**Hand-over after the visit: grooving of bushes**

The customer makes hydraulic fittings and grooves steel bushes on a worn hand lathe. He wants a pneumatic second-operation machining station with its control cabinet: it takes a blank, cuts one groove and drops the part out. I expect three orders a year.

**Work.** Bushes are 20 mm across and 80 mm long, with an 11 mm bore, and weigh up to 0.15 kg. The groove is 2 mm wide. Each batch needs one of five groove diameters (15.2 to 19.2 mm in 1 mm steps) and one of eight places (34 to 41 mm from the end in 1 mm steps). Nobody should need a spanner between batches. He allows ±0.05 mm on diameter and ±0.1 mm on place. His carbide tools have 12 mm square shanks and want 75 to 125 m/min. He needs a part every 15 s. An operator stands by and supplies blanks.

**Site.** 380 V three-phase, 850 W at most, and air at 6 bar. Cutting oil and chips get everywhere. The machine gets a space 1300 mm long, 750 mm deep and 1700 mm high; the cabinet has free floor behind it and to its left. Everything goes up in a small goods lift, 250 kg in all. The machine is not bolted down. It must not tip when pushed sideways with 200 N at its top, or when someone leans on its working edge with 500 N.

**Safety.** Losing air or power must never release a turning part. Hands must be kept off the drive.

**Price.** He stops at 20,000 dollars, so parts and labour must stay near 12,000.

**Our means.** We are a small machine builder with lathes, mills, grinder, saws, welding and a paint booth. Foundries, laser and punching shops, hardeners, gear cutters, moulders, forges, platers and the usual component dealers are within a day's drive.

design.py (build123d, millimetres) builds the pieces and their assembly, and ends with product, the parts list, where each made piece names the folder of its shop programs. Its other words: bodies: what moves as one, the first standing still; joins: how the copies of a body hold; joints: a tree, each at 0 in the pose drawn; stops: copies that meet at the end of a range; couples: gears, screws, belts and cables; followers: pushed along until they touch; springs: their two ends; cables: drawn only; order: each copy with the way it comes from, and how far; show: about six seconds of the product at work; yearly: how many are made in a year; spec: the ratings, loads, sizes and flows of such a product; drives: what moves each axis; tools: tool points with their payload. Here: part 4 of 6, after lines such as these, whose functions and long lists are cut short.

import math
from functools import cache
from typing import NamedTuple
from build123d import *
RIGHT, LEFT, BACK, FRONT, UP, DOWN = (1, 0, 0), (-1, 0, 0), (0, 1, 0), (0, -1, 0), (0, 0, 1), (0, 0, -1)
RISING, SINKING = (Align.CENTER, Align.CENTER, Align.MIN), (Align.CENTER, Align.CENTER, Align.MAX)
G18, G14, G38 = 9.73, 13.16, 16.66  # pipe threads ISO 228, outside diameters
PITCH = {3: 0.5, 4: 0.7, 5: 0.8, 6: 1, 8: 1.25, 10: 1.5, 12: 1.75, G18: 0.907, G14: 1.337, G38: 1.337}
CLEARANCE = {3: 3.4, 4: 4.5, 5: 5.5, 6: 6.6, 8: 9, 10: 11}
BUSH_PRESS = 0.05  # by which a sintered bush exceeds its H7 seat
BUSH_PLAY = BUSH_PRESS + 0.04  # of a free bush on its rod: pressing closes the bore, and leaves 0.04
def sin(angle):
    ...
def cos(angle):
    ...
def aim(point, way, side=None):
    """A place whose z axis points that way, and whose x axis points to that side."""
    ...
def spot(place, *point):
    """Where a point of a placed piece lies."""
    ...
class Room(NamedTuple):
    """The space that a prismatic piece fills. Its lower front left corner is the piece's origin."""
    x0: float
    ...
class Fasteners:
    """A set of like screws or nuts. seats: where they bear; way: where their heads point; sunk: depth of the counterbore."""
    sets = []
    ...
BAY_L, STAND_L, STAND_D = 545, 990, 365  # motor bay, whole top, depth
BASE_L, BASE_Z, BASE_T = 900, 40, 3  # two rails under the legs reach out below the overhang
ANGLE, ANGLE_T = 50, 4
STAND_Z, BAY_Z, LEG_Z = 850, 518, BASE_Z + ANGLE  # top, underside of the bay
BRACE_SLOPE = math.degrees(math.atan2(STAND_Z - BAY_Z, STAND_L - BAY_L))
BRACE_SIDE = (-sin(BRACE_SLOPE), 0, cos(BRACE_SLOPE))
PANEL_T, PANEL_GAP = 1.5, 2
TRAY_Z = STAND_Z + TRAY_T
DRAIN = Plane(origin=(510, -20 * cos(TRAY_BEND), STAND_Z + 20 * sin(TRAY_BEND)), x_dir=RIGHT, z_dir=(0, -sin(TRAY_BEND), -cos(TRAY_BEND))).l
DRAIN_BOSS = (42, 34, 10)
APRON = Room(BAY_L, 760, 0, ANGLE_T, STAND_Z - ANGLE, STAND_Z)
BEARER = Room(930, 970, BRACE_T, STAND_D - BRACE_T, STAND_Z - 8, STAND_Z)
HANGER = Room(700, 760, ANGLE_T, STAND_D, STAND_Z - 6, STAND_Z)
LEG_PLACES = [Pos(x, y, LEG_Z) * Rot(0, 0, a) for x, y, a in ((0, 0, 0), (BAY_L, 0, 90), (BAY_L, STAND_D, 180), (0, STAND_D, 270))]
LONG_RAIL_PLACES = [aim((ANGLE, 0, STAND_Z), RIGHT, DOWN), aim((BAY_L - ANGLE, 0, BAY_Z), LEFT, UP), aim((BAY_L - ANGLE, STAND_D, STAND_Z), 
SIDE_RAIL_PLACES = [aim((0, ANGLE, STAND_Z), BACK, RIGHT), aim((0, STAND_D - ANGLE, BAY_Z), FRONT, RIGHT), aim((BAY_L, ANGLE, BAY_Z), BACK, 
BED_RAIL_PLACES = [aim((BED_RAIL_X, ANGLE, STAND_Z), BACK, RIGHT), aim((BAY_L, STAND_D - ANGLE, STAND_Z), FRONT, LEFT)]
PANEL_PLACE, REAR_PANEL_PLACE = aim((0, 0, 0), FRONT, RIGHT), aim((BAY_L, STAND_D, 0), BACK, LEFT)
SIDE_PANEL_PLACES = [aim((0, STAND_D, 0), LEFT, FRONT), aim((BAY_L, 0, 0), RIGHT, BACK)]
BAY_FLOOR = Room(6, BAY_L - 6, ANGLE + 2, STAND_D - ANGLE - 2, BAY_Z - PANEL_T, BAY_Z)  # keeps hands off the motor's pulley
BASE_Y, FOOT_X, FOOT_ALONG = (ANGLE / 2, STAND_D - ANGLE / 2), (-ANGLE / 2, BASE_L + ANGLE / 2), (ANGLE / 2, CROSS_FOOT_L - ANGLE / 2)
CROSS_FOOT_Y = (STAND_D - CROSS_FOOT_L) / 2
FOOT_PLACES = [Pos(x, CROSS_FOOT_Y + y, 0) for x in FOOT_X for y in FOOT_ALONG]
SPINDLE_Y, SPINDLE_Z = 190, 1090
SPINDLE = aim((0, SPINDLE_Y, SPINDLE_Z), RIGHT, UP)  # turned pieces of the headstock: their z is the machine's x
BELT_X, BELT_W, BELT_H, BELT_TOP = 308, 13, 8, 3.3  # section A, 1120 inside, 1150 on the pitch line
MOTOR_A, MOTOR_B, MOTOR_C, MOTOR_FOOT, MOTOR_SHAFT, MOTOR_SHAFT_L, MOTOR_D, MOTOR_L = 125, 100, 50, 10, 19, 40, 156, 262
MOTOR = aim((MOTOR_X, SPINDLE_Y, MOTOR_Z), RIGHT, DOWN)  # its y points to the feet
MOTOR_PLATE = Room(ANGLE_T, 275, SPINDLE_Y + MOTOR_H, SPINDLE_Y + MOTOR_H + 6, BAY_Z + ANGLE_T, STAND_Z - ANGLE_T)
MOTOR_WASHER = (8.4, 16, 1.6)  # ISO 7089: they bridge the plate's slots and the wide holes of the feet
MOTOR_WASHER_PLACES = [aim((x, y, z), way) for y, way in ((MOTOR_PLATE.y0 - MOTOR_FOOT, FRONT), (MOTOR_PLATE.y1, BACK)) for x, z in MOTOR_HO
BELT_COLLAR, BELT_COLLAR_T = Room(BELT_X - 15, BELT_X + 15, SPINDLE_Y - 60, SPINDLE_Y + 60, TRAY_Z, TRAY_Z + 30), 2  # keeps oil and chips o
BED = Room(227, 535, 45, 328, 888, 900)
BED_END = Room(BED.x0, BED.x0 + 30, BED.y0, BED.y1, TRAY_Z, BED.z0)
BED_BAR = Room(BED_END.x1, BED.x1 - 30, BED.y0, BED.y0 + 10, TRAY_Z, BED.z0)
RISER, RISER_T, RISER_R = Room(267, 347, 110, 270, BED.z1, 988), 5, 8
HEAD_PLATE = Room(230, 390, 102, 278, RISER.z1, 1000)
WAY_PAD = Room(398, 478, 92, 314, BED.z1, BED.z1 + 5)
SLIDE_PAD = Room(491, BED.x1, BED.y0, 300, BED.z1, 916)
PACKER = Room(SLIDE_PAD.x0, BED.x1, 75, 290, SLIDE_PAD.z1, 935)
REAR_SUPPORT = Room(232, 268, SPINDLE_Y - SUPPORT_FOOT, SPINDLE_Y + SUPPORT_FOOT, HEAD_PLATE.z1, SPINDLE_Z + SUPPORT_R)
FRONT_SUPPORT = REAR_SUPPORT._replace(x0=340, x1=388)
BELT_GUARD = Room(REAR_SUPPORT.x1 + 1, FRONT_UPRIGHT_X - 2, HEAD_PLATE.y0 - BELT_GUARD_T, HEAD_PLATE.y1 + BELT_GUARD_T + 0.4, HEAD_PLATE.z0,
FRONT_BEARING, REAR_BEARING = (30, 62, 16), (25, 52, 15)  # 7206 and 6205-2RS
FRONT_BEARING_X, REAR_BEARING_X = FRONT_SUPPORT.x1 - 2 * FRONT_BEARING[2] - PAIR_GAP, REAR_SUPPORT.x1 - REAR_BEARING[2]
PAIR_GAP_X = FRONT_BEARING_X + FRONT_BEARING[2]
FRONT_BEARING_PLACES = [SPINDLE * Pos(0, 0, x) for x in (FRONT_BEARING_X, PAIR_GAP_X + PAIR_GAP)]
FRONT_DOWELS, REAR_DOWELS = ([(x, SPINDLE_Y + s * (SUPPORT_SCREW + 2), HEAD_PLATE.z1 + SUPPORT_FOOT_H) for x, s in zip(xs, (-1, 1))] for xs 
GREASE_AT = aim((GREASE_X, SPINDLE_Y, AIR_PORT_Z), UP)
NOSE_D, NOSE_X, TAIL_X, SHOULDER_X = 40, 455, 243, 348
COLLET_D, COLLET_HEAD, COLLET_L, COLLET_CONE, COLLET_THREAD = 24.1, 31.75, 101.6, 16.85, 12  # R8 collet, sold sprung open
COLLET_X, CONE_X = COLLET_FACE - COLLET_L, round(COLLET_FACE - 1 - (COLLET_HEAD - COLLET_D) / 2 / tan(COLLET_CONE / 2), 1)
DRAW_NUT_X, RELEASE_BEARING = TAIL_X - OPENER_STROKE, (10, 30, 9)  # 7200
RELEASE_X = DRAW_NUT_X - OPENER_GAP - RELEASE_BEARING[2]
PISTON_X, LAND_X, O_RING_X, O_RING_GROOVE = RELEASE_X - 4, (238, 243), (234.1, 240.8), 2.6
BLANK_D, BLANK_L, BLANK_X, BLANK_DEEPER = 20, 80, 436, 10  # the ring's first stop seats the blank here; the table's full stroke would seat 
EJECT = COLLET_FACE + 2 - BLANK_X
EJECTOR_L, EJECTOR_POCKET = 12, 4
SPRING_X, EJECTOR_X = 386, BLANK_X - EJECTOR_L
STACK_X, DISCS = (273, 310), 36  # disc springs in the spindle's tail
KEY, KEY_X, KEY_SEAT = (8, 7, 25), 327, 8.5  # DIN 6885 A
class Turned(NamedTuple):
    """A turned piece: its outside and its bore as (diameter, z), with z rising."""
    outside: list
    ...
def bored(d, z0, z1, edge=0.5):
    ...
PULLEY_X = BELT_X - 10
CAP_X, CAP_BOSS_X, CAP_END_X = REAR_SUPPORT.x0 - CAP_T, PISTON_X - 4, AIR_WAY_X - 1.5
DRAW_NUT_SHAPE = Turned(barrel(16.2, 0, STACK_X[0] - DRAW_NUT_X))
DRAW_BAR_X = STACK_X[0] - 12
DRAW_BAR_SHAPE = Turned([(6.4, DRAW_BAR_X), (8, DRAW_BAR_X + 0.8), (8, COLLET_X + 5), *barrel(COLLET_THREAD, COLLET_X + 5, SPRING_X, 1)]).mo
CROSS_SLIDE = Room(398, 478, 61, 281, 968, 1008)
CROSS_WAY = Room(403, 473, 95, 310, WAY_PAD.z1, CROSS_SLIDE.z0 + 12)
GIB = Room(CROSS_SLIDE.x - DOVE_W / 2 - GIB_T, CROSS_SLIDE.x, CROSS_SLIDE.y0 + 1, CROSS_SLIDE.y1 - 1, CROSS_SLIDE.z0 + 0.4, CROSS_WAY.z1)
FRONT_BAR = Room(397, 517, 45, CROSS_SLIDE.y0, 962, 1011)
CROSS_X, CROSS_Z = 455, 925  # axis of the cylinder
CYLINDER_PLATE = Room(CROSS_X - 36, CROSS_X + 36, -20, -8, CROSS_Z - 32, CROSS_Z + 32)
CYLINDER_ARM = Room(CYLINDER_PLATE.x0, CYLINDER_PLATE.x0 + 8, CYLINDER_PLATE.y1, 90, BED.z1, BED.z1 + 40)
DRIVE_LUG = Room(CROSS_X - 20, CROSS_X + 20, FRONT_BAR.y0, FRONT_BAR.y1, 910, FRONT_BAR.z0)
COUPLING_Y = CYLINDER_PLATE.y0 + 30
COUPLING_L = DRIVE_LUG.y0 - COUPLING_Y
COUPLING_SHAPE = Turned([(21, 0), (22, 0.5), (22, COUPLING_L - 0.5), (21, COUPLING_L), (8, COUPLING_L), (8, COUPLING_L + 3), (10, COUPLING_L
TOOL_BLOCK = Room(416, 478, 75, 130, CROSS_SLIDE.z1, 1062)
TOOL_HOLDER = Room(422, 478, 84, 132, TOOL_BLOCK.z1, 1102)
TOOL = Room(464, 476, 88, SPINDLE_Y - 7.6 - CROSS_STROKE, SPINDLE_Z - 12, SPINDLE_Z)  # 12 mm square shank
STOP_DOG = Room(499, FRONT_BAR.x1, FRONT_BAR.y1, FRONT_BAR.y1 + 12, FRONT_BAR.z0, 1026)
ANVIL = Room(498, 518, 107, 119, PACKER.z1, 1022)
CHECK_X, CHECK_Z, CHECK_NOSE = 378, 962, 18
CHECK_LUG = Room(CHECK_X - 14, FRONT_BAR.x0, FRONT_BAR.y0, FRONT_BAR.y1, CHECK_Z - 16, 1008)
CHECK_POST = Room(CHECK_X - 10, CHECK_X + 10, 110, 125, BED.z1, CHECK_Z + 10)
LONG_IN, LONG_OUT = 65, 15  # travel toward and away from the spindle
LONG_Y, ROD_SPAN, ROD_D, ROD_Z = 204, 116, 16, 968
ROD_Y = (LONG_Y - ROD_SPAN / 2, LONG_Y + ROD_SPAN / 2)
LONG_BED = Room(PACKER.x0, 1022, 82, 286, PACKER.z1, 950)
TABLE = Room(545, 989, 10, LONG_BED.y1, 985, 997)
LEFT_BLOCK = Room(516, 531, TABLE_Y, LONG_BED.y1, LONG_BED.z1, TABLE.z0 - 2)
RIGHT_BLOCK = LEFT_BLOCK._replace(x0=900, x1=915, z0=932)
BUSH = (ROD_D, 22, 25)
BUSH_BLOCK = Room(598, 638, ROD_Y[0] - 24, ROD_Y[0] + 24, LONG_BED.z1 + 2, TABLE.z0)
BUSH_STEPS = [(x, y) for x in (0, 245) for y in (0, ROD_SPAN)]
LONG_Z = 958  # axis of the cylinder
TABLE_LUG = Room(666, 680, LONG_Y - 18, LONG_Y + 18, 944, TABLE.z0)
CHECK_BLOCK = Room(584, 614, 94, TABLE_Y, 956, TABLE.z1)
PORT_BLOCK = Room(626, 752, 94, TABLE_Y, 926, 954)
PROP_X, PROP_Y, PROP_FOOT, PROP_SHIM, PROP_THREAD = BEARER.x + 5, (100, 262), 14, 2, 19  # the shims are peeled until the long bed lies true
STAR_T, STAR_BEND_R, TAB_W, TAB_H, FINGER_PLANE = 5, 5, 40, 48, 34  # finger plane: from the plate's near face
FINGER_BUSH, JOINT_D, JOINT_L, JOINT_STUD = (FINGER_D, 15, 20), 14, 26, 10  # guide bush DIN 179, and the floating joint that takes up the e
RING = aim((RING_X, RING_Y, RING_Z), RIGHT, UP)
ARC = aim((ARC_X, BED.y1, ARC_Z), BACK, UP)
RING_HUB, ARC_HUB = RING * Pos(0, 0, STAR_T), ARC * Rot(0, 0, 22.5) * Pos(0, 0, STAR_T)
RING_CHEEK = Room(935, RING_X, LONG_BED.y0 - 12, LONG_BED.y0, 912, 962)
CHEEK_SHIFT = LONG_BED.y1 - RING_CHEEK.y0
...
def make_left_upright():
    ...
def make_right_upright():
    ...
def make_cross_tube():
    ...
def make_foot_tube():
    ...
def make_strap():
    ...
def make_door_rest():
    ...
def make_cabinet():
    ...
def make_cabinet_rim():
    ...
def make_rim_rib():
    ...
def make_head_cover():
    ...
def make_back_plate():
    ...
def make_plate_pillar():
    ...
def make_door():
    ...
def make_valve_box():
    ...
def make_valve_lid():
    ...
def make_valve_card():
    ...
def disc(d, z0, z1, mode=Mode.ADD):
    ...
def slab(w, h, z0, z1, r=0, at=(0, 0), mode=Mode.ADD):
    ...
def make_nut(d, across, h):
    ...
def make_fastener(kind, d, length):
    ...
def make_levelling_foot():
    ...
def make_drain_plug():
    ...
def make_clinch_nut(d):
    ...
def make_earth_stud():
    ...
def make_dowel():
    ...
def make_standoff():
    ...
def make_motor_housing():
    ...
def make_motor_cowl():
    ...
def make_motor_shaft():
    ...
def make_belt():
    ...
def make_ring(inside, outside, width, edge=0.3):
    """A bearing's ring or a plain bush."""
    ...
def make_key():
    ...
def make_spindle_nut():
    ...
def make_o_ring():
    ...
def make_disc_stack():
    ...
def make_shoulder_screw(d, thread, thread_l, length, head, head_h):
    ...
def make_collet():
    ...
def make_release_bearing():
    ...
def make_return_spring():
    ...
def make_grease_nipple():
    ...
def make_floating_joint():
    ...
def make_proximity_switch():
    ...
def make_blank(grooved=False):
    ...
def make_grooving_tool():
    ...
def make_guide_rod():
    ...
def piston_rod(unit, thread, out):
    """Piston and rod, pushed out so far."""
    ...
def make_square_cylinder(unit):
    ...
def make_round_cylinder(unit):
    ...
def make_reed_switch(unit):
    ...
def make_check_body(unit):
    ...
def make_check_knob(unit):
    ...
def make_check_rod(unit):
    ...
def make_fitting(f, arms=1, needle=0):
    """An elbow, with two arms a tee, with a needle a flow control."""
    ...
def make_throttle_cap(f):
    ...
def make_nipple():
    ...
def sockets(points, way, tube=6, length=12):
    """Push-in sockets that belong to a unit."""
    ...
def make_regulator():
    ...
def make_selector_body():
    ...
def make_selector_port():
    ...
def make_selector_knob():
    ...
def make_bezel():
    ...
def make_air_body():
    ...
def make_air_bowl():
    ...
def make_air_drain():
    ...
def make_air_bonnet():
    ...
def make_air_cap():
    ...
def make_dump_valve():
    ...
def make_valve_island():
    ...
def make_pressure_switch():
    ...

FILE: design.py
def make_gauge_case():
    with BuildPart() as case:
        disc(G14, -12, 0)
        hole(8, [(0, 0, -12)], DOWN, 10)
        hexagon(17, 0, GAUGE_DROP - GAUGE_D / 2 + 2)
        boss(GAUGE_D, [(0, -12, GAUGE_DROP)], BACK, 26)
        hole(GAUGE_D - 4, [(0, 14, GAUGE_DROP)], BACK, 4)
    return case.part


def make_gauge_dial():
    with BuildPart() as dial:
        disc(GAUGE_D - 4, 0, 1)
        with Locations((0, 0, 0.7)), PolarLocations(19, 11, 135, 270, endpoint=True):
            Box(4, 0.6, 0.3, align=RISING, mode=Mode.SUBTRACT)  # ticks
        slab(1.2, 22, 1, 2, at=(0, -6))  # pointer
    return dial.part


def hung_unit(r, count, sizes):
    """A block under the hanger with two rows of sockets on each side. sizes: of a socket, by its number, side and row."""
    block(r._replace(y0=r.y0 + 12, y1=r.y1 - 12), 3)
    block(r._replace(z0=r.z1 - 5), 3)
    clear(HANGER_SCREWS)
    for side, (x, way) in enumerate(((r.x0, LEFT), (r.x1, RIGHT))):
        for k in range(count):
            for row in (0, 1):
                sockets([(x, r.y + 13 * (k - (count - 1) / 2), r.z0 + 12 + 16 * row)], way, sizes(k, side, row), 8)


def make_bulkhead():
    b = BULKHEAD
    with BuildPart() as unit, b.datum():
        hung_unit(b, 9, lambda k, side, row: 4 if side != row or row and k < 5 else 6)
        sockets([(b.x, b.y, b.z0)], DOWN, CONDUIT_D, INLET_H)
    return unit.part


def make_junction_box():
    with BuildPart() as unit, JUNCTION.datum():
        hung_unit(JUNCTION, 6, lambda *_: 6)
    return unit.part


# ================================================================ bought: controls
def make_switch_box():
    b = SWITCH_BOX
    with BuildPart() as box:
        Box(*b.size, align=Align.MIN)
        fillet(box.edges().filter_by(Axis.Y) + box.edges().group_by(Axis.Y)[0], 7)
        with b.datum():
            hole(4, [(x, b.y1, z) for x, _, z in SWITCH_SCREWS.seats], BACK, 9)
            hole(32, [(SWITCH_ENTRY[0], b.y1, SWITCH_ENTRY[1])], BACK, 25)
            for at, way in (((b.x, b.y0, b.z1 - 13), FRONT), ((b.x0, b.y + 8, b.z1 - 20), LEFT), ((b.x1, b.y + 8, b.z1 - 20), RIGHT)):
                boss(6, [at], way, 1.5)  # screws of the cover
            slab(56, 38, b.z1, b.z1 + 1, 3, at=(b.x, b.y + 3))  # plate under the lever
    return box.part


def make_switch_lever():
    with BuildPart() as lever:
        disc(24, 0, 9)
        slab(11, 32, 9, 27, 4)
    return lever.part


def make_station_box():
    w, h, d = STATION_SIZE
    with BuildPart() as box:
        slab(w, h, 0, d, 8)
        fillet(box.edges().group_by(Axis.Z)[-1], 3)
        slab(w - 26, h - 16, d, d + 3, 8)
        seam = Room(-w / 2, w / 2, -h / 2, h / 2, d - 14, d - 13)
        block(seam, 0, Mode.SUBTRACT)
        slab(w - 2, h - 2, seam.z0, seam.z1, 7)
        hole(7, [(a * (w / 2 - 8), b * (h / 2 - 9), d) for a in (-1, 1) for b in (-1, 1)], UP, 4)  # wells of the lid screws
        hole(4, [(x, y, 0) for x, y, _ in STATION_SCREWS.seats], DOWN, 8)
        hole(12, [spot(STATION_ENTRY, 0, 0, 0)], DOWN, 20)
    return box.part


def make_station_bezel():
    return round_piece(Turned([(40, 0), (38, 9)], [(0, 2), (28, 2), (28, 9)]))


def make_button_cap(d, h):
    return round_piece(Turned([(d, 0), (d, h - 2), (d - 3, h)]))


def make_mushroom():
    return round_piece(Turned([(20, 0), (20, 14), (40, 16), (40, 22), (34, 27), (18, 30)]))


@cache
def make_operator():
    """The front of a 22 mm button, lamp or switch."""
    return round_piece(Turned([(22, -14), (22, 0), (30, 0), (30, 8), (28, 10)], [(0, 4), (24, 4), (24, 10)]))


@cache
def make_contact_block(length):
    with BuildPart() as contacts:
        slab(30, 40, -length, 0, 3)
        hole(22, [(0, 0, 0)], UP, 14)
        hole(6, [(x, y, -length) for x in (-8, 8) for y in (-12, 12)], DOWN, 5)  # terminals
    return contacts.part


def make_lamp_holder():
    return round_piece(Turned([(20, -36), (24, -22), (36, -20), (36, 0)], [(0, -14), (22, -14), (22, 0)]))


TONGUE_Z = BOX_T - DOOR.size[2] - CABINET_RIM.size[1] - 0.1


def make_lock_housing():
    with BuildPart() as housing:
        hexagon(27, -6, 0)
        disc(26, TONGUE_Z + 0.1, -6)
        hole(22, [(0, 0, 0)], UP, 14)
        disc(8.1, TONGUE_Z, 0, Mode.SUBTRACT)
    return housing.part


def make_lock_tongue():
    with BuildPart() as tongue:
        slab(TONGUE_REACH + 10, 18, TONGUE_Z - 4, TONGUE_Z, 5, at=(TONGUE_REACH / 2 - 5, 0))
        for side in (-1, 1):  # ramps, which draw the door the last 3 mm
            plate(Plane.YZ.offset(16), [(side * 1, TONGUE_Z), (side * 9, TONGUE_Z), (side * 9, TONGUE_Z - 3)], TONGUE_REACH, mode=Mode.SUBTRACT)
        disc(8, TONGUE_Z, -14.5)
    return tongue.part


def make_counter_case():
    w, h, t = DISPLAY
    with BuildPart() as case:
        slab(w, h, 0, t, 2)
        slab(*DISPLAY_CUT, -60, 0)
        slab(66, 14, -12, t, mode=Mode.SUBTRACT)  # window
        seats = [(x, 0, t - 2) for x, _, _ in DISPLAY_SCREWS.seats[::2]]
        hole(CLEARANCE[3], seats, UP, t)
        hole(6.2, seats, DOWN, 2)
    return case.part


def make_counter_wheels():
    with BuildPart() as wheels:
        boss(3, [(-33, 0, -4)], RIGHT, 66)
        boss(13, [(9 * k - 29, 0, -4) for k in range(7)], RIGHT, 4)
    return wheels.part


def make_hinge_half(with_pin):
    half = HINGE_L / 2
    with BuildPart() as hinge:
        if with_pin:
            turn(Turned([(4, -half), (12, 4 - half), (12, 0), (7, 0), (7, 18)]))
        else:
            turn(Turned([(12, 0), (12, half - 4), (4, half)], [(7.1, 0), (7.1, 20), (0, 20)]))
    return hinge.part


def make_gasket():
    w, d, _ = DOOR.size
    with BuildPart() as gasket:
        slab(w - 8, d - 8, BOX_T, BOX_T + GASKET_H, 3, at=(w / 2, d / 2))
        slab(w - 36, d - 36, 0, BOX_T + GASKET_H, 3, at=(w / 2, d / 2), mode=Mode.SUBTRACT)
    return gasket.part


def make_plc_rack():
    p = PLC
    with BuildPart() as rack, p.datum():
        block(p)
        for x in (p.x0, p.x1 - 24):
            block(Room(x, x + 24, p.y1 - 3, p.y1, p.z0 - 14, p.z1 + 14))
        clear(PLC_SCREWS)
        for k in range(3):  # sockets of the empty slot
            block(Room(p.x1 - 96 + 28 * k, p.x1 - 86 + 28 * k, p.y0 - 10, p.y0, p.z0 + 42, p.z0 + 92))
        block(Room(p.x1 - 108, p.x1 - 8, p.y0 - 12, p.y0, p.z0 + 30, p.z0 + 36))
    return rack.part


def make_plc_supply():
    with BuildPart() as supply:
        block(Room(0, PLC_SUPPLY_W - 1, -MODULE_D, 0, 56, 2 * MODULE[1] - 16))
    return supply.part


def make_plc_terminals():
    with BuildPart() as base:
        for z0, z1 in ((0, 56), (2 * MODULE[1] - 16, 2 * MODULE[1])):
            block(Room(0, PLC_SUPPLY_W - 1, 12 - MODULE_D, 0, z0, z1))
        block(Room(PLC_SUPPLY_W - 1, PLC_SUPPLY_W - 0.5, -20, 0, 0, 2 * MODULE[1]))
        boss(12, [(x, 12 - MODULE_D, 15) for x in (20, 46)], FRONT, 8)  # fuse holders
        block(Room(60, 78, 4 - MODULE_D, 0, 32, 50))  # mains switch
    return base.part


def make_plc_module():
    w, h = MODULE[0] - 1.5, MODULE[1] - 1
    with BuildPart() as module:
        block(Room(0, w, -MODULE_D, 0, 20, h - 20))
        block(Room(0, w, 14 - MODULE_D, 0, 0, h))
        hole(6, [(10 + 10 * k, 14 - MODULE_D, z) for k in range(10) for z in (10, h - 10)], FRONT, 4)  # terminals
    return module.part


def make_plc_lamps():
    with BuildPart() as lamps:
        block(Room(20, MODULE[0] - 22, -MODULE_D - 1, -MODULE_D, 44, 52))
    return lamps.part


def foot_strip(h):
    slab(88, h, 0, 3, 2)
    hole(CLEARANCE[4], [(s * 36, 0, 3) for s in (-1, 1)], UP, 3)


def make_transformer_core():
    with BuildPart() as core:
        foot_strip(22)
        slab(60, 22, 3, 53)
        slab(40, 22, 13, 43, mode=Mode.SUBTRACT)
    return core.part


def make_transformer_coil():
    with BuildPart() as coil:
        slab(40, 50, 13, 43, 6)
    return coil.part


def make_terminal_strip():
    with BuildPart() as strip:
        foot_strip(16)
        slab(60, 16, 3, 17)
        boss(4, [(x, -8, 10) for x in (-10, 2)], FRONT, 8)  # pins of the fuse
        hole(5, [(10 * k - 25, 0, 17) for k in range(6)], UP, 6)
    return strip.part


def make_terminal_plug():
    with BuildPart() as plug:
        slab(28, 36, 2, 17, 2, at=(-4, -26))
        hole(4, [(x, -8, 10) for x in (-10, 2)], BACK, 9)
    return plug.part


def make_din_rail():
    r = DIN_RAIL
    hat = [(r.y0, r.z0), (r.y0 + 1, r.z0), (r.y0 + 1, r.z0 + 4), (r.y1, r.z0 + 4), (r.y1, r.z1 - 4), (r.y0 + 1, r.z1 - 4), (r.y0 + 1, r.z1), (r.y0, r.z1),
           (r.y0, r.z1 - 5), (r.y1 - 1, r.z1 - 5), (r.y1 - 1, r.z0 + 5), (r.y0, r.z0 + 5)]
    with BuildPart() as rail:
        plate(r.end(), hat, r.size[0])
        with r.datum():
            clear(RAIL_SCREWS)
    return rail.part


def make_switchgear(w):
    """A device that clips on the 35 mm rail of EN 60715."""
    with BuildPart() as device:
        slab(w, GEAR_H, -4, GEAR_SHOULDER)
        slab(w, 45, GEAR_SHOULDER, GEAR_SHOULDER + 15)
        slab(w, 35, -1, 0, mode=Mode.SUBTRACT)
        slab(w, 34, -4, 0, mode=Mode.SUBTRACT)
        hole(6, [(x, y, GEAR_SHOULDER) for x in ((-14, 0, 14) if w > 40 else (0,)) for y in (-GEAR_TERMINAL, GEAR_TERMINAL)], UP, 6)  # terminals
    return device.part


def make_isolator_plate():
    with BuildPart() as front:
        disc(22, -14, 0)
        slab(64, 64, 0, 4, 4)
        disc(58, 4, 10)
        hole(8, [(0, 0, 10)], UP, 10)
    return front.part


def make_isolator_handle():
    with BuildPart() as handle:
        disc(8, 0, 10)
        disc(52, 10, 16)
        slab(12, 52, 16, 34, 4)
        hole(8, [(6, y, 25) for y in (-14, 14)], RIGHT, 12)  # for padlocks
    return handle.part


def make_isolator():
    with BuildPart() as switch:
        slab(48, 48, -ISOLATOR_L, 0, 4)
        hole(22, [(0, 0, 0)], UP, 14)
        hole(6, [(x, y, -ISOLATOR_L) for x in (-14, 0, 14) for y in (-15, 15)], DOWN, 5)  # terminals
    return switch.part


def make_cable_clamp():
    with BuildPart() as clamp:
        slab(48, 20, 0, 20, 2)
        slab(42, 20, 3, 13, mode=Mode.SUBTRACT)
    return clamp.part


def make_grommet(t):
    lip = GROMMET_D + 4
    return round_piece(Turned([(GROMMET_D, -3), (lip, -1), (lip, 0), (GROMMET_D, 0), (GROMMET_D, t), (lip, t), (lip, t + 1), (GROMMET_D, t + 3)], bored(20, -3, t + 3)))


def make_bundle_tie():
    d = 12
    with BuildPart() as tie:
        turn(Turned([(d + 2.4, -2), (d + 2.4, 2)], bored(d - 0.4, -2, 2, 0)))
        slab(5, 5, -2.5, 2.5, at=(d / 2 + 2.8, 0))
        slab(8, 1.2, -2, 2, at=(d / 2 + 9, 0))  # its tail
    return tie.part


def make_tie_mount():
    with BuildPart() as mount:
        slab(28, 28, 0, 3, 3)
        slab(20, 5, 3, 12)  # the tie
        slab(16, 5, 3, 10, mode=Mode.SUBTRACT)
    return mount.part


@cache
def make_gland(d):
    across, bore = GLANDS[d]
    with BuildPart() as gland:
        turn(Turned([(d, -8), (d, 8), (across, 8), (across, 17), (d, 22)], bored(bore, -8, 22, 0)))
        hexagon(across, 0, 4)
        disc(bore, 0, 4, Mode.SUBTRACT)
    return gland.part


# ================================================================ the whole
def fitted(name):
    """Every screw or nut of that name, in place."""
    return [s.frame * aim(at, s.way) * make_fastener(s.kind, s.d, s.length) for s in Fasteners.sets if s.name == name for at in s.seats]


def at_each(places, piece):
    return [place * piece for place in places]


def on_spindle(x):
    return SPINDLE * Pos(0, 0, x)


def panel_back(place, t):
    return place * Pos(0, 0, -t)


if __name__ == "__main__":
    assembly = Compound(children=[
        *at_each(LEG_PLACES, make_leg()),  # Leg
        *at_each(LONG_RAIL_PLACES, make_long_rail()),  # Long rail
        *at_each(SIDE_RAIL_PLACES, make_side_rail()),  # Side rail
        *at_each(BED_RAIL_PLACES, make_bed_rail()),  # Bed rail
        aim((STAND_L, 0, STAND_Z), (-cos(BRACE_SLOPE), 0, -sin(BRACE_SLOPE)), BRACE_SIDE) * make_front_brace(),  # Front brace-1
        aim((BAY_L, STAND_D, BAY_Z), (cos(BRACE_SLOPE), 0, sin(BRACE_SLOPE)), BRACE_SIDE) * make_rear_brace(),  # Rear brace-1
        *at_each([aim((0, y, BASE_Z + ANGLE / 2), RIGHT, BACK) for y in BASE_Y], make_base_rail()),  # Base rail
        *at_each([aim((x, CROSS_FOOT_Y, BASE_Z + ANGLE / 2), BACK) for x in FOOT_X], make_cross_foot()),  # Cross foot
        BAY_FLOOR.at * make_bay_floor(),  # Bay floor-1
        *at_each([foot * Pos(0, 0, BASE_Z) for foot in FOOT_PLACES], make_foot_pad()),  # Foot pad

        *at_each(FOOT_PLACES, make_levelling_foot()),  # Levelling foot
        APRON.at * make_apron(),  # Apron-1
        BEARER.at * make_bearer(),  # Bearer-1
        HANGER.at * make_hanger(),  # Hanger-1
        MOTOR_PLATE.at * make_motor_plate(),  # Motor plate-1
        Pos(0, 0, STAND_Z) * make_tray(),  # Tray-1
        Pos(BELT_COLLAR.x, BELT_COLLAR.y, TRAY_Z) * make_belt_collar(),  # Belt collar-1
        DRAIN * make_drain_boss(),  # Drain boss-1
        DRAIN * Pos(0, 0, DRAIN_BOSS[2]) * make_drain_plug(),  # Drain plug-1
        PANEL_PLACE * make_louvre_panel(),  # Louvre panel-1
        REAR_PANEL_PLACE * make_rear_panel(),  # Rear panel-1
        *at_each(SIDE_PANEL_PLACES, make_side_panel()),  # Side panel
        STATION * make_station_bracket(),  # Station bracket-1
        SELECTOR * make_selector_shelf(),  # Selector shelf-1

        BED.at * make_bed_plate(),  # Bed plate-1
        *at_each([BED_END.at, Pos(BED.x1 - BED_END.x1, 0, 0) * BED_END.at], make_bed_end()),  # Bed end
        *at_each([BED_BAR.at, Pos(0, BED.y1 - BED_BAR.y1, 0) * BED_BAR.at], make_bed_bar()),  # Bed bar
        Pos(RISER.x, RISER.y, RISER.z0) * make_riser(),  # Riser-1
        HEAD_PLATE.at * make_head_plate(),  # Head plate-1
        WAY_PAD.at * make_way_pad(),  # Way pad-1
        SLIDE_PAD.at * make_slide_pad(),  # Slide pad-1
        PACKER.at * make_packer(),  # Packer-1
        ANVIL.at * make_anvil(),  # Anvil-1
        CYLINDER_PLATE.at * make_cylinder_plate(),  # Cylinder plate-1
        *at_each([CYLINDER_ARM.at, Pos(CYLINDER_PLATE.x1 - CYLINDER_ARM.x1, 0, 0) * CYLINDER_ARM.at], make_cylinder_arm()),  # Cylinder arm
        CHECK_POST.at * make_check_post(),  # Check post-1

        MOTOR * make_motor_housing(),  # Motor housing-1
        MOTOR * make_motor_cowl(),  # Motor cowl-1
        MOTOR * make_motor_shaft(),  # Motor shaft-1
        MOTOR * make_motor_pulley(),  # Motor pulley-1
        MOTOR * Pos(0, 0, MOTOR_SHAFT_L) * make_end_washer(),  # End washer-1
        *at_each(MOTOR_WASHER_PLACES, make_ring(*MOTOR_WASHER, 0.1)),  # Washer M8
        aim((BELT_X, SPINDLE_Y, SPINDLE_Z), RIGHT, DOWN) * make_belt(),  # V-belt-1
        FRONT_SUPPORT.at * make_front_support(),  # Front support-1
        REAR_SUPPORT.at * make_rear_support(),  # Rear support-1
        *at_each([aim(p, DOWN) for p in FRONT_DOWELS + REAR_DOWELS], make_dowel()),  # Dowel
        BELT_GUARD.at * make_belt_guard(),  # Belt guard-1
        on_spindle(FRONT_SUPPORT.x1) * make_front_cap(),  # Front cap-1
        GREASE_AT * make_grease_nipple(),  # Grease nipple-1
        on_spindle(CAP_BOSS_X) * make_rear_cap(),  # Rear cap-1
        on_spindle(PISTON_X) * make_opener_piston(),  # Opener piston-1
        on_spindle(RELEASE_X) * make_release_bearing(),  # Release bearing-1
        on_spindle(LAND_X[1]) * make_return_spring(),  # Return spring-1
        *at_each([on_spindle(x) for x in O_RING_X], make_o_ring()),  # O-ring
        on_spindle(TAIL_X) * make_spindle(),  # Spindle-1
        *at_each(FRONT_BEARING_PLACES, make_ring(FRONT_BEARING[0], 41, FRONT_BEARING[2])),  # Front bearing inner ring
        *at_each(FRONT_BEARING_PLACES, make_ring(41.1, *FRONT_BEARING[1:])),  # Front bearing outer ring
        on_spindle(PAIR_GAP_X) * make_inner_spacer(),  # Inner spacer-1
        on_spindle(PAIR_GAP_X) * make_outer_spacer(),  # Outer spacer-1
        on_spindle(REAR_BEARING_X) * make_ring(REAR_BEARING[0], 33.6, REAR_BEARING[2]),  # Rear bearing inner ring-1
        on_spindle(REAR_BEARING_X) * make_ring(33.7, *REAR_BEARING[1:]),  # Rear bearing outer ring-1
        on_spindle(PULLEY_X) * make_spindle_pulley(),  # Spindle pulley-1
        Pos(KEY_X, SPINDLE_Y, SPINDLE_Z + KEY_SEAT) * make_key(),  # Key-1
        on_spindle(REAR_SUPPORT.x1) * make_spindle_spacer(),  # Spindle spacer-1
        on_spindle(REAR_BEARING_X - 7) * make_spindle_nut(),  # Spindle nut-1
        on_spindle(STACK_X[0]) * make_disc_stack(),  # Disc spring stack-1
        on_spindle(DRAW_NUT_X) * make_draw_nut(),  # Draw nut-1
        on_spindle(DRAW_BAR_X) * make_draw_bar(),  # Draw bar-1
        on_spindle(COLLET_X) * make_collet(),  # Collet-1
        on_spindle(SPRING_X) * make_shoulder_screw(5, 4, 8, BLANK_X + EJECT - EJECTOR_POCKET - SPRING_X, 9, EJECTOR_POCKET),  # Shoulder screw-1
        on_spindle(SPRING_X) * make_ejector_spring(),  # Ejector spring-1
        on_spindle(EJECTOR_X) * make_ejector(),  # Ejector-1
        on_spindle(BLANK_X) * make_blank(grooved=True),  # Workpiece-1
        aim((NEXT_BLANK_X, MAGAZINE_Y, SPINDLE_Z), RIGHT) * make_blank(),  # Next blank-1

        CROSS_WAY.at * make_cross_way(),  # Cross way-1
        CROSS_SLIDE.at * make_cross_slide(),  # Cross slide-1
        GIB.at * make_gib(),  # Gib-1
        FRONT_BAR.at * make_front_bar(),  # Front bar-1
        DRIVE_LUG.at * make_drive_lug(),  # Drive lug-1
        aim((CROSS_X, COUPLING_Y, CROSS_Z), BACK) * make_rod_coupling(),  # Rod coupling-1
        TOOL_BLOCK.at * make_tool_block(),  # Tool block-1
        TOOL_HOLDER.at * make_tool_holder(),  # Tool holder-1
        TOOL.at * make_grooving_tool(),  # Grooving tool-1
        STOP_DOG.at * make_stop_dog(),  # Stop dog-1
        CHECK_LUG.at * make_check_lug(),  # Check lug-1
        CROSS_CARRIER.at * make_cross_carrier(),  # Cross carrier-1
        CROSS_AT * make_square_cylinder(CROSS_CYLINDER),  # Cross cylinder-1
        CROSS_AT * piston_rod(CROSS_CYLINDER, CROSS_CYLINDER.thread, 0),  # Cross piston rod-1
        *at_each(switches(CROSS_AT, CROSS_CYLINDER), make_reed_switch(CROSS_CYLINDER)),  # Cross reed switch
        CROSS_CHECK_AT * make_check_body(CROSS_CHECK),  # Cross oil check-1
        CROSS_CHECK_AT * make_check_knob(CROSS_CHECK),  # Cross check knob-1
        CROSS_CHECK_AT * make_check_rod(CROSS_CHECK),  # Cross check rod-1

        LONG_BED.at * make_long_bed(),  # Long bed-1
        *at_each([Pos(PROP_X, y, TRAY_Z) for y in PROP_Y], make_ring(9, 40, PROP_SHIM, 0.1)),  # Prop shim
        *at_each([Pos(PROP_X, y, TRAY_Z + PROP_SHIM) for y in PROP_Y], make_prop_foot()),  # Prop foot
        *at_each([Pos(PROP_X, y, TRAY_Z + PROP_SHIM + PROP_FOOT) for y in PROP_Y], make_prop()),  # Prop
        LEFT_BLOCK.at * make_left_rod_block(),  # Left rod block-1
        RIGHT_BLOCK.at * make_right_rod_block(),  # Right rod block-1
        *at_each([aim((LEFT_BLOCK.x0, y, ROD_Z), RIGHT) for y in ROD_Y], make_guide_rod()),  # Guide rod
        *at_each([Pos(x, y, 0) * BUSH_BLOCK.at for x, y in BUSH_STEPS], make_bush_block()),  # Bush block
        *at_each([aim((BUSH_BLOCK.x1 + x, BUSH_BLOCK.y + y, ROD_Z), LEFT) for x, y in BUSH_STEPS], make_ring(BUSH[0] + BUSH_PLAY, BUSH[1] + BUSH_PRESS, BUSH[2])),  # Table bush
        TABLE.at * make_table(),  # Table-1
        TABLE_LUG.at * make_table_lug(),  # Table lug-1
        CHECK_BLOCK.at * make_check_block(),  # Check block-1
        PORT_BLOCK.at * make_port_block(),  # Port block-1
        DRAW_LUG.at * make_draw_lug(),  # Draw lug-1
        *at_each(DRAW_SCREW_PLACES, make_shoulder_screw(6, 5, 9.5, DRAW_SCREW_L, 10, 4.5)),  # Draw screw
        LONG_CARRIER_AT * make_long_carrier(),  # Long carrier-1
        LONG_AT * make_square_cylinder(LONG_CYLINDER),  # Long cylinder-1
        LONG_AT * piston_rod(LONG_CYLINDER, LONG_CYLINDER.thread, LONG_OUT),  # Long piston rod-1
        *at_each(switches(LONG_AT, LONG_CYLINDER), make_reed_switch(LONG_CYLINDER)),  # Long reed switch
        aim((TABLE_LUG.x1, LONG_Y, LONG_Z), RIGHT) * make_nut(10, 16, 5),  # Rod nut-1
        LONG_CHECK_AT * make_check_body(LONG_CHECK),  # Long oil check-1
        LONG_CHECK_AT * make_check_knob(LONG_CHECK),  # Long check knob-1
        LONG_CHECK_AT * make_check_rod(LONG_CHECK),  # Long check rod-1

        RING * make_ring_plate(),  # Ring plate-1
        ARC * make_arc_plate(),  # Arc plate-1
        DOUBLER.at * make_doubler(),  # Doubler-1
        *at_each([RING_CHEEK.at, aim((RING_CHEEK.x0, RING_CHEEK.y0 + CHEEK_SHIFT, RING_CHEEK.z0), UP)], make_ring_cheek()),  # Ring cheek
        *at_each([RING_HUB, ARC_HUB], make_stop_hub()),  # Stop hub
        *at_each(FINGER_BUSH_PLACES, make_ring(FINGER_BUSH[0], FINGER_BUSH[1] + 0.02, FINGER_BUSH[2])),  # Finger bush
        *at_each(STOP_PLACES, make_round_cylinder(STOP_CYLINDER)),  # Stop cylinder
        *at_each(STOP_PLACES, piston_rod(STOP_CYLINDER, STOP_CYLINDER.rod, 0)),  # Stop piston rod
        *at_each([place * Pos(0, 0, STAR_T) for place in STOP_PLACES], make_nut(16, 24, 8)),  # Stop cylinder nut
        *at_each([switches(place * STOP_SWITCH_TURN, STOP_CYLINDER)[1] for place in STOP_PLACES], make_reed_switch(STOP_CYLINDER)),  # Stop reed switch
        *at_each([place * Pos(0, 0, STOP_CYLINDER.reach) for place in STOP_PLACES], make_floating_joint()),  # Floating joint
        *at_each([place * Pos(0, 0, FINGER_AT) for place in STOP_PLACES[:8]], make_ring_finger()),  # Ring finger
        *at_each([place * Pos(0, 0, FINGER_AT) for place in STOP_PLACES[8:]], make_arc_finger()),  # Arc finger
        *at_each([aim((x, CROSS_WAY.y1, z), BACK) for x, _, z in STAY_SCREWS.seats], make_stay()),  # Stay
        HOOD * make_hood(),  # Hood-1
        HOOD * make_shield_bracket(),  # Shield bracket-1
        SHIELD * make_chip_shield(),  # Chip shield-1

        POST_PAD.at * make_post_pad(),  # Post pad-1
        Pos(POST_X, SPINDLE_Y, POST_PAD.z1) * make_cradle_post(),  # Cradle post-1
        aim((POST_X - 10, SPINDLE_Y, PUSH_Z), RIGHT) * make_ring(PUSH_ROD_D - 0.04 + BUSH_PLAY, 16 + BUSH_PRESS, 20),  # Pusher bush-1
        DECK.at * make_deck(),  # Deck-1
        PILLAR.at * make_deck_pillar(),  # Deck pillar-1
        *at_each([MAGAZINE_CHEEK.at, Pos(DECK.x0 + MAGAZINE_L, MAGAZINE_CHEEK.y1, DECK_Z) * Rot(0, 0, 180)], make_magazine_cheek()),  # Magazine cheek
        CHUTE * make_chute(),  # Chute-1
        TROUGH * make_trough(),  # Trough-1
        SENSOR_BOSS_AT * make_sensor_boss(),  # Sensor boss-1
        BIN.at * make_parts_bin(),  # Parts bin-1
        *at_each(SENSOR_PLACES, make_proximity_switch()),  # Proximity switch
        *at_each(SENSOR_NUTS, make_nut(SENSOR_D, 17, 4)),  # Sensor nut
        UPPER_FOOT.at * make_upper_foot(),  # Upper foot-1
        UPPER_BAR.at * make_upper_bar(),  # Upper bar-1
        UPPER_PLATE.at * make_upper_plate(),  # Upper plate-1
        aim((GUIDE_X, UPPER_PLATE.y0 + 1, GUIDE_Z), BACK) * make_ring(GUIDE_D - 0.04 + BUSH_PLAY, GUIDE_D + 4 + BUSH_PRESS, 10),  # Shuttle bush-1
        UPPER_AT * make_square_cylinder(UPPER_CYLINDER),  # Shuttle cylinder-1
        UPPER_AT * piston_rod(UPPER_CYLINDER, UPPER_CYLINDER.thread, SHUTTLE_STROKE),  # Shuttle piston rod-1
        *at_each(switches(UPPER_AT, UPPER_CYLINDER), make_reed_switch(UPPER_CYLINDER)),  # Shuttle reed switch
        aim((UPPER_X, DRAW_LINK_Y, UPPER_Z), BACK) * make_draw_link(),  # Draw link-1
        aim((GUIDE_X, GUIDE_Y, GUIDE_Z), BACK) * make_shuttle_guide(),  # Shuttle guide-1
        YOKE.at * make_yoke(),  # Yoke-1
        BLADE.at * make_shuttle_blade(),  # Shuttle blade-1
        BRACKET_BASE.at * make_bracket_base(),  # Bracket base-1
        TALL_UPRIGHT.at * make_tall_upright(),  # Tall upright-1
        SHORT_UPRIGHT.at * make_short_upright(),  # Short upright-1
        GUSSET.at * make_gusset(),  # Gusset-1
        PUSH_AT * make_round_cylinder(PUSH_CYLINDER),  # Pusher cylinder-1
        PUSH_AT * piston_rod(PUSH_CYLINDER, PUSH_CYLINDER.rod, 0),  # Pusher piston rod-1
        *at_each(switches(PUSH_AT, PUSH_CYLINDER), make_reed_switch(PUSH_CYLINDER)),  # Pusher reed switch
        PUSH_AT * Pos(0, 0, SHORT_UPRIGHT.size[0]) * make_nut(22, 27, 8),  # Pusher cylinder nut-1
        aim((PUSH_ROD_X, SPINDLE_Y, PUSH_Z), RIGHT) * make_push_rod(),  # Push rod-1
        PUSH_BLOCK.at * make_push_block(),  # Push block-1
        aim((NOSE_TIP_X, SPINDLE_Y, SPINDLE_Z), RIGHT) * make_push_nose(),  # Push nose-1
        MANIFOLD.at * make_manifold(),  # Manifold-1
        REGULATOR.at * make_regulator(),  # Pusher regulator-1
        NIPPLE_AT * make_nipple(),  # Extension nipple-1
        *at_each(BIG_THROTTLES, make_fitting(BIG_THROTTLE, needle=8)),  # Large flow control
        *at_each(BIG_THROTTLES, make_throttle_cap(BIG_THROTTLE)),  # Large flow control cap
        *at_each(THROTTLES, make_fitting(THROTTLE, needle=8)),  # Flow control
        *at_each(THROTTLES, make_throttle_cap(THROTTLE)),  # Flow control cap
        PUSH_THROTTLE * make_fitting(THROTTLE, needle=8),  # Pusher throttle-1
        PUSH_THROTTLE * make_throttle_cap(THROTTLE),  # Pusher throttle cap-1
        *at_each(ELBOWS, make_fitting(ELBOW)),  # Elbow
        *at_each(SMALL_ELBOWS, make_fitting(SMALL_ELBOW)),  # Small elbow
        *at_each(TEES, make_fitting(TEE, 2)),  # Tee
        *at_each(TUBE_TIES, make_bundle_tie()),  # Bundle tie

        SWITCH_BOX.at * make_switch_box(),  # Motor switch-1
        Pos(SWITCH_BOX.x, SWITCH_BOX.y, SWITCH_BOX.z1 + 1) * make_switch_lever(),  # Motor switch lever-1
        STATION * make_station_box(),  # Button station-1
        *at_each(STATION_BUTTONS, make_station_bezel()),  # Station bezel
        STATION_BUTTONS[0] * Pos(0, 0, 2) * make_button_cap(27, 8),  # Start button-1
        STATION_BUTTONS[1] * Pos(0, 0, 2) * make_button_cap(27, 11),  # Stop button-1
        SELECTOR * make_selector_body(),  # Selector valve-1
        *at_each(SELECTOR_PORTS, make_selector_port()),  # Selector port
        SELECTOR * make_selector_knob(),  # Selector knob-1
        SELECTOR * make_bezel(),  # Selector ring nut-1
        BULKHEAD.at * make_bulkhead(),  # Bulkhead-1
        JUNCTION.at * make_junction_box(),  # Junction box-1

        Pos(*POST_AT, BASE_Z) * make_column(),  # Column-1
        COLUMN_BOSS.at * make_column_boss(),  # Column boss-1
        *at_each([Pos(0, 0, -drop) * COLUMN_PAD.at for drop in PAD_DROPS], make_column_pad()),  # Column pad
        COUNTER * make_counter_shell(),  # Counter shell-1
        *at_each([COUNTER * Pos(x, 0, 0) for x in (-COUNTER_W / 2, COUNTER_W / 2 - COUNTER_T)], make_counter_side()),  # Counter side
        COUNTER_FACE * make_counter_face(),  # Counter face-1
        *at_each(DISPLAY_PLACES, make_counter_case()),  # Counter
        *at_each(DISPLAY_PLACES, make_counter_wheels()),  # Counter wheels
        START_AT * make_operator(),  # Cycle button-1
        START_AT * Pos(0, 0, 4) * make_button_cap(23, 7),  # Cycle button cap-1
        MUSHROOM_AT * make_operator(),  # Emergency stop-1
        MUSHROOM_AT * Pos(0, 0, 4) * make_mushroom(),  # Mushroom-1
        *at_each([panel_back(START_AT, FACE_T), panel_back(MUSHROOM_AT, FACE_T), panel_back(DOOR_SWITCH_AT, BOX_T)], make_contact_block(60)),  # Contact block

        RACK * Pos(-TUBE / 2, TUBE / 2, TUBE) * make_left_upright(),  # Left upright-1

        RACK * Pos(FRAME_W + TUBE / 2, TUBE / 2, TUBE) * make_right_upright(),  # Right upright-1
        *at_each([RACK * aim((0, TUBE / 2, z + TUBE / 2), RIGHT) for z in CROSS_TUBE_Z], make_cross_tube()),  # Cross tube
        *at_each([RACK * aim((x, FRAME_FOOT[0], TUBE / 2), BACK) for x in (-TUBE / 2, FRAME_W + TUBE / 2)], make_foot_tube()),  # Foot tube
        *at_each([RACK * Pos(x, 0, 0) * STRAP.at for x in (0, STRAP_SHIFT)], make_strap()),  # Strap
        *at_each([RACK * Pos(x, 0, 0) * DOOR_REST.at for x in (0, REST_SHIFT)], make_door_rest()),  # Door rest
        RACK * CABINET.at * make_cabinet(),  # Cabinet-1
        RACK * CABINET_RIM.at * make_cabinet_rim(),  # Cabinet rim-1
        RACK * RIM_RIB.at * make_rim_rib(),  # Rim rib-1
        RACK * HEAD_COVER.at * make_head_cover(),  # Head cover-1
        RACK * BACK_PLATE.at * make_back_plate(),  # Back plate-1
        *at_each([RACK * aim((x, BACK_PLATE.y1, z), BACK) for x, _, z in PLATE_STUDS.seats], make_plate_pillar()),  # Plate pillar
        RACK * DOOR.at * make_door(),  # Door-1
        RACK * DOOR.at * make_gasket(),  # Door gasket-1
        *at_each(HINGE_PLACES, make_hinge_half(True)),  # Hinge pin half
        *at_each(HINGE_PLACES, make_hinge_half(False)),  # Hinge socket half
        DOOR_SWITCH_AT * make_operator(),  # Control switch-1
        DOOR_SWITCH_AT * Pos(0, 0, 4) * make_button_cap(23, 12),  # Control switch knob-1
        DOOR_LAMP_AT * make_operator(),  # Pilot lamp-1
        DOOR_LAMP_AT * Pos(0, 0, 4) * make_button_cap(23, 10),  # Pilot lamp lens-1
        panel_back(DOOR_LAMP_AT, BOX_T) * make_lamp_holder(),  # Lamp holder-1
        DOOR_LOCK_AT * make_operator(),  # Door lock-1
        panel_back(DOOR_LOCK_AT, BOX_T) * make_lock_housing(),  # Lock housing-1
        panel_back(DOOR_LOCK_AT, BOX_T) * make_lock_tongue(),  # Lock tongue-1
        RACK * PLC.at * make_plc_rack(),  # PLC rack-1
        RACK * PLC.at * make_plc_supply(),  # PLC supply-1
        RACK * PLC.at * make_plc_terminals(),  # PLC supply base-1
        *at_each(MODULE_PLACES, make_plc_module()),  # PLC module
        *at_each(MODULE_PLACES, make_plc_lamps()),  # PLC lamp strip
        RACK * aim(TRANSFORMER_AT, FRONT) * make_transformer_core(),  # Transformer-1
        RACK * aim(TRANSFORMER_AT, FRONT) * make_transformer_coil(),  # Transformer coil-1
        RACK * aim(TERMINALS_AT, FRONT) * make_terminal_strip(),  # Terminal strip-1
        RACK * aim(TERMINALS_AT, FRONT) * make_terminal_plug(),  # Terminal plug-1
        RACK * DIN_RAIL.at * make_din_rail(),  # Mounting rail-1
        RACK * ISOLATOR * make_isolator_plate(),  # Isolator plate-1
        RACK * ISOLATOR * make_isolator_handle(),  # Isolator handle-1
        panel_back(RACK * ISOLATOR, BOX_T) * make_isolator(),  # Isolator-1
        BREAKER * make_switchgear(54),  # Circuit breaker-1
        PRIMARY_FUSE * make_switchgear(17.5),  # Primary fuse-1
        SECONDARY_FUSE * make_switchgear(17.5),  # Secondary fuse-1
        CONTACTOR * make_switchgear(45),  # Contactor-1
        OVERLOAD * make_switchgear(45),  # Overload relay-1
        SPINDLE_RELAY * make_switchgear(16),  # Spindle relay-1
        MONITOR * make_switchgear(45),  # Standstill monitor-1
        SAFETY_RELAY * make_switchgear(45),  # Safety relay-1
        *at_each(CLAMP_PLACES, make_cable_clamp()),  # Cable clamp
        *at_each(GLAND_PLACES, make_gland(20)),  # Gland M20
        *at_each([panel_back(place, BOX_T + 3) for place in GLAND_PLACES[:-1]], make_nut(20, 24, 3)),  # Gland nut M20
        *at_each(SMALL_GLAND_PLACES, make_gland(12)),  # Gland M12
        *at_each([panel_back(place, BOX_T + 3) for place in SMALL_GLAND_PLACES[:-1]], make_nut(12, 15, 3)),  # Gland nut M12
        *at_each(AIR_GLAND_PLACES, make_gland(16)),  # Gland M16
        *at_each([panel_back(place, BOX_T + 3) for place in AIR_GLAND_PLACES], make_nut(16, 19, 3)),  # Gland nut M16
        RACK * BUNDLE_GLAND * make_gland(50),  # Gland M50-1
        panel_back(RACK * BUNDLE_GLAND, BOX_T + 5) * make_nut(50, 55, 5),  # Gland nut M50-1
        PANEL_PLACE * Pos(*SWITCH_ENTRY, 0) * make_grommet(PANEL_T),  # Panel grommet-1
        COUNTER * make_grommet(COUNTER_T),  # Counter grommet-1
        *at_each(TIE_PLACES, make_tie_mount()),  # Cable tie
        *at_each(EARTH_PLACES, make_earth_stud()),  # Earth stud
        *at_each([RACK * place for place in BACK_PLATE_NUTS] + [COUNTER * place for place in FACE_NUTS] + [RACK * place for place in COVER_NUTS], make_clinch_nut(4)),  # Clinch nut M4
        *at_each([RACK * place for place in LID_NUTS], make_clinch_nut(3)),  # Clinch nut M3
        RACK * VALVE_BOX.at * make_valve_box(),  # Valve box-1
        RACK * VALVE_LID.at * make_valve_lid(),  # Valve lid-1
        *at_each(ISLAND_PLACES, make_valve_island()),  # Valve island
        *at_each([place * PRESSURE_PORT for place in ISLAND_PLACES], make_pressure_switch()),  # Pressure switch
        RACK * GAUGE * make_gauge_case(),  # Pressure gauge-1
        RACK * GAUGE * aim((0, 10, GAUGE_DROP), BACK) * make_gauge_dial(),  # Gauge dial-1
        panel_back(RACK * GAUGE, BOX_T + 4) * make_nut(G14, 17, 4),  # Gauge nut-1
        *at_each([RACK * place for place in CARD_PLACES], make_valve_card()),  # Valve card
        *at_each([RACK * aim((x, VALVE_BOX.y1, z), FRONT) for x, _, z in CARD_SCREWS.seats], make_standoff()),  # Standoff
        RACK * AIR_UNIT * make_air_body(),  # Filter regulator-1
        RACK * AIR_UNIT * Pos(AIR_UNIT_X, 0, 0) * make_air_bowl(),  # Filter bowl-1
        RACK * AIR_UNIT * Pos(AIR_UNIT_X, 0, 0) * make_air_drain(),  # Filter drain-1
        RACK * AIR_UNIT * Pos(AIR_UNIT_X, 0, 0) * make_air_bonnet(),  # Regulator bonnet-1
        RACK * AIR_UNIT * Pos(AIR_UNIT_X, 0, 0) * make_air_cap(),  # Regulator knob-1
        RACK * AIR_UNIT * make_dump_valve(),  # Dump valve-1

        *fitted("Bolt M6x30"),  # Bolt M6x30
        *fitted("Bolt M8x30"),  # Bolt M8x30
        *fitted("Bolt M10x25"),  # Bolt M10x25
        *fitted("Button screw M3x6"),  # Button screw M3x6
        *fitted("Button screw M4x6"),  # Button screw M4x6
        *fitted("Button screw M4x8"),  # Button screw M4x8
        *fitted("Button screw M4x12"),  # Button screw M4x12
        *fitted("Button screw M4x16"),  # Button screw M4x16
        *fitted("Button screw M5x10"),  # Button screw M5x10
        *fitted("Button screw M5x16"),  # Button screw M5x16
        *fitted("Button screw M6x8"),  # Button screw M6x8
        *fitted("Cap screw M4x25"),  # Cap screw M4x25
        *fitted("Cap screw M4x40"),  # Cap screw M4x40
        *fitted("Cap screw M5x10"),  # Cap screw M5x10
        *fitted("Cap screw M5x12"),  # Cap screw M5x12
        *fitted("Cap screw M5x16"),  # Cap screw M5x16
        *fitted("Cap screw M5x25"),  # Cap screw M5x25
        *fitted("Cap screw M5x30"),  # Cap screw M5x30
        *fitted("Cap screw M5x35"),  # Cap screw M5x35
        *fitted("Cap screw M5x90"),  # Cap screw M5x90
        *fitted("Cap screw M6x16"),  # Cap screw M6x16
        *fitted("Cap screw M6x20"),  # Cap screw M6x20
        *fitted("Cap screw M6x25"),  # Cap screw M6x25
        *fitted("Cap screw M6x30"),  # Cap screw M6x30
        *fitted("Cap screw M6x50"),  # Cap screw M6x50
        *fitted("Cap screw M6x55"),  # Cap screw M6x55
        *fitted("Cap screw M8x16"),  # Cap screw M8x16
        *fitted("Cap screw M8x20"),  # Cap screw M8x20
        *fitted("Cap screw M8x30"),  # Cap screw M8x30
        *fitted("Cap screw M8x40"),  # Cap screw M8x40
        *fitted("Cap screw M8x55"),  # Cap screw M8x55
        *fitted("Cap screw M8x60"),  # Cap screw M8x60
        *fitted("Lock nut M8"),  # Lock nut M8
        *fitted("Nut M4"),  # Nut M4
        *fitted("Nut M5"),  # Nut M5
        *fitted("Nut M6"),  # Nut M6
        *fitted("Pan screw M3x5"),  # Pan screw M3x5
        *fitted("Pan screw M3x6"),  # Pan screw M3x6
        *fitted("Pan screw M4x8"),  # Pan screw M4x8
        *fitted("Set screw M4x8"),  # Set screw M4x8
        *fitted("Set screw M4x20"),  # Set screw M4x20
        *fitted("Set screw M5x6"),  # Set screw M5x6
        *fitted("Set screw M6x6"),  # Set screw M6x6
        *fitted("Set screw M6x25"),  # Set screw M6x25
        *fitted("Set screw M8x8"),  # Set screw M8x8
        *fitted("Stop screw M6x45"),  # Stop screw M6x45
        *fitted("Thin nut M6"),  # Thin nut M6
        *fitted("Thin nut M12"),  # Thin nut M12
    ])


# ================================================================ pieces
STEEL, SHEET, C45, ALLOY, IRON, ALUMINIUM = "mild steel S235", "steel DC01", "steel C45", "alloy steel 42CrMo4", "cast iron", "aluminium 6061-T6"
GREY, BLUE, ORANGE, BRIGHT, BLACK = "#c3cddd paint", "#14145a paint", "#d8431c paint", "bright steel", "blackened steel"
MADE = {
    (STEEL, GREY): "Leg, Base rail, Long rail, Side rail, Bed rail, Front brace, Rear brace, Foot pad, Apron, Bearer, Hanger, Motor plate, Drain boss, Bed plate, Bed end, Bed bar, Riser, Head plate, "
                   "Slide pad, Packer, Cylinder plate, Cylinder arm, Check post, Front bar, Tool block, Stop dog, Cross carrier, Long bed, Prop, Left rod block, Right rod block, Bush block, "
                   "Table, Table lug, Port block, Ring plate, Ring cheek, Post pad, Deck pillar, Upper foot, Upper bar, Upper plate, Bracket base, Tall upright, Short upright, Gusset, Column, "
                   "Column pad, Left upright, Right upright, Cross tube, Foot tube, Strap, Door rest, Front cap, Rear cap, Check block, Push block, Cross foot, Belt collar, Way pad, Column boss",
    (C45, GREY): "Anvil",
    (SHEET, GREY): "Tray, Bay floor, Louvre panel, Rear panel, Side panel, Station bracket, Selector shelf, Belt guard",
    (IRON, GREY): "Front support, Rear support, Cross way, Cross slide, Spindle pulley, Motor pulley",
    (STEEL, BLACK): "Drive lug, Check lug, Draw lug, Long carrier, End washer, Stay",
    (C45, BLACK): "Tool holder, Draw nut, Ejector",
    (C45, BRIGHT): "Spindle spacer, Draw bar, Rod coupling, Ring finger, Arc finger, Cradle post, Draw link, Shuttle guide, Push rod, Push nose, Opener piston, Shuttle blade",
    (ALLOY, BRIGHT): "Spindle",
    (STEEL, "#27618c paint"): "Yoke",
    (SHEET, "#98a1a6 paint"): "Hood, Shield bracket, Chute, Trough, Parts bin",
    (STEEL, "#98a1a6 paint"): "Arc plate, Doubler, Magazine cheek, Deck, Sensor boss",
    (SHEET, "#5c5c4c paint"): "Chip shield",
    (SHEET, BLUE): "Counter shell, Counter side, Cabinet, Door, Head cover, Valve box, Valve lid",
    (SHEET, ORANGE): "Cabinet rim, Back plate",
    (STEEL, ORANGE): "Rim rib",
    (ALUMINIUM, "#7b4a94 anodised aluminium"): "Stop hub, Prop foot",
    (ALUMINIUM, "aluminium"): "Counter face, Manifold, Plate pillar",
    ("phosphor bronze", "bronze"): "Gib",
    ("spring steel", BRIGHT): "Ejector spring",
    ("FR4", "green"): "Valve card",
    (STEEL, BRIGHT): "Inner spacer, Outer spacer",
}


def thread(male, d, pitch, start, end):
    return {"male": male, "d": d, "pitch": pitch, "from": [round(v, 3) for v in start], "to": [round(v, 3) for v in end]}


def stud(d, pitch, z0, z1):
    return thread(True, d, pitch, (0, 0, z0), (0, 0, z1))


def socket(d, pitch, place, depth):
    return thread(False, d, pitch, spot(place, 0, 0, 0), spot(place, 0, 0, -depth))


def nut_thread(d, pitch, h):
    return [thread(False, d, pitch, (0, 0, 0), (0, 0, h))]


def unit(name, *parts):
    """The parts of one bought unit, each as (piece, material, finish, grams) and its threads."""
    return {piece: {"bought": name, "material": material, "finish": finish, "grams": grams, **({"threads": threads} if threads else {})} for piece, material, finish, grams, *threads in parts}


def cylinder(piece, u, out, grams):
    square = isinstance(u, Square)
    name = f"{'tie-rod' if square else 'round'} air cylinder {u.bore} x {u.stroke}, double-acting, magnetic piston, {round(0.15 * math.pi * u.bore ** 2)} N at 6 bar"
    ports = [socket(u.port, PITCH[u.port], u.port_place(k), 8 if square else 5.5) for k in (0, 1)]
    mounts = [socket(6, 1, aim(p, way), u.socket) for z, way in ((0, UP), (-u.length, DOWN)) for p in corners(u, z)] if square else [stud(u.nose, 1.5, 0, u.nose_l)]
    d, pitch = (u.thread, 1.25) if square else (u.rod, PITCH[u.rod])
    switch = unit(f"band clip for a {u.bore} mm cylinder, with reed switch 24 V 0.1 A", (f"{piece} reed switch", "PBT", "black plastic", 4))
    return switch | unit(name, (f"{piece} cylinder", "aluminium", "aluminium", grams, *ports, *mounts),
                         (f"{piece} piston rod", "stainless steel", "chrome", round(grams / 4), stud(d, pitch, out + u.reach, out + u.reach + u.thread_l)))


def oil_check(piece, kind, u, grams, *rod_thread):
    return unit(f"hydraulic feed check, stroke {u.stroke}, 1000 N, with needle valve, {kind}", (f"{piece} oil check", "steel", "#4c4c50 steel", grams, stud(16, 1.5, 0, CHECK_NOSE)),
                (f"{piece} check knob", "steel", "#70706e steel", 40), (f"{piece} check rod", "stainless steel", "chrome", 30, *rod_thread))


def fitting(piece, f, name, grams, cap=False):
    return unit(name, (piece, "brass", "brass", grams, stud(f.thread, PITCH[f.thread], 0, -f.thread_l)), *[(piece + " cap", "PA6", "#c8301e plastic", 2)] * cap)


def operator(piece, name, *parts):
    return unit(name, (piece, "zinc", "chrome", 45, stud(22, 1, 0, -14)), *parts)


COLLAR = socket(22, 1, Pos(0, 0, 0), 14)
pieces = {name: {"folder": name.lower().replace(" ", "_"), "material": material, "finish": finish} for (material, finish), names in MADE.items() for name in names.split(", ")}
pieces["Rod coupling"]["threads"] = [stud(10, 1.5, COUPLING_L + 3, height(COUPLING_SHAPE))]
pieces["Drive lug"]["threads"] = [socket(10, 1.5, aim((CROSS_X - DRIVE_LUG.x0, 0, CROSS_Z - DRIVE_LUG.z0), FRONT), DRIVE_LUG.size[1])]
pieces["Draw bar"]["threads"] = [stud(8, 1.25, 0, 16), stud(COLLET_THREAD, PITCH[COLLET_THREAD], DRAW_BAR_SHAPE.outside[2][1], height(DRAW_BAR_SHAPE))]
pieces["Draw nut"]["threads"] = [socket(8, 1.25, Pos(0, 0, height(DRAW_NUT_SHAPE)), 16)]
pieces["Long carrier"]["threads"] = [socket(8, 1.25, Pos(a, b, CARRIER_L), CARRIER_L - 12) for a, b, _ in LONG_STOPS.seats]
pieces["Table lug"]["threads"] = [socket(10, 1.25, TABLE_LUG.at.inverse() * aim((TABLE_LUG.x1, LONG_Y, LONG_Z), RIGHT), TABLE_LUG.size[0])]
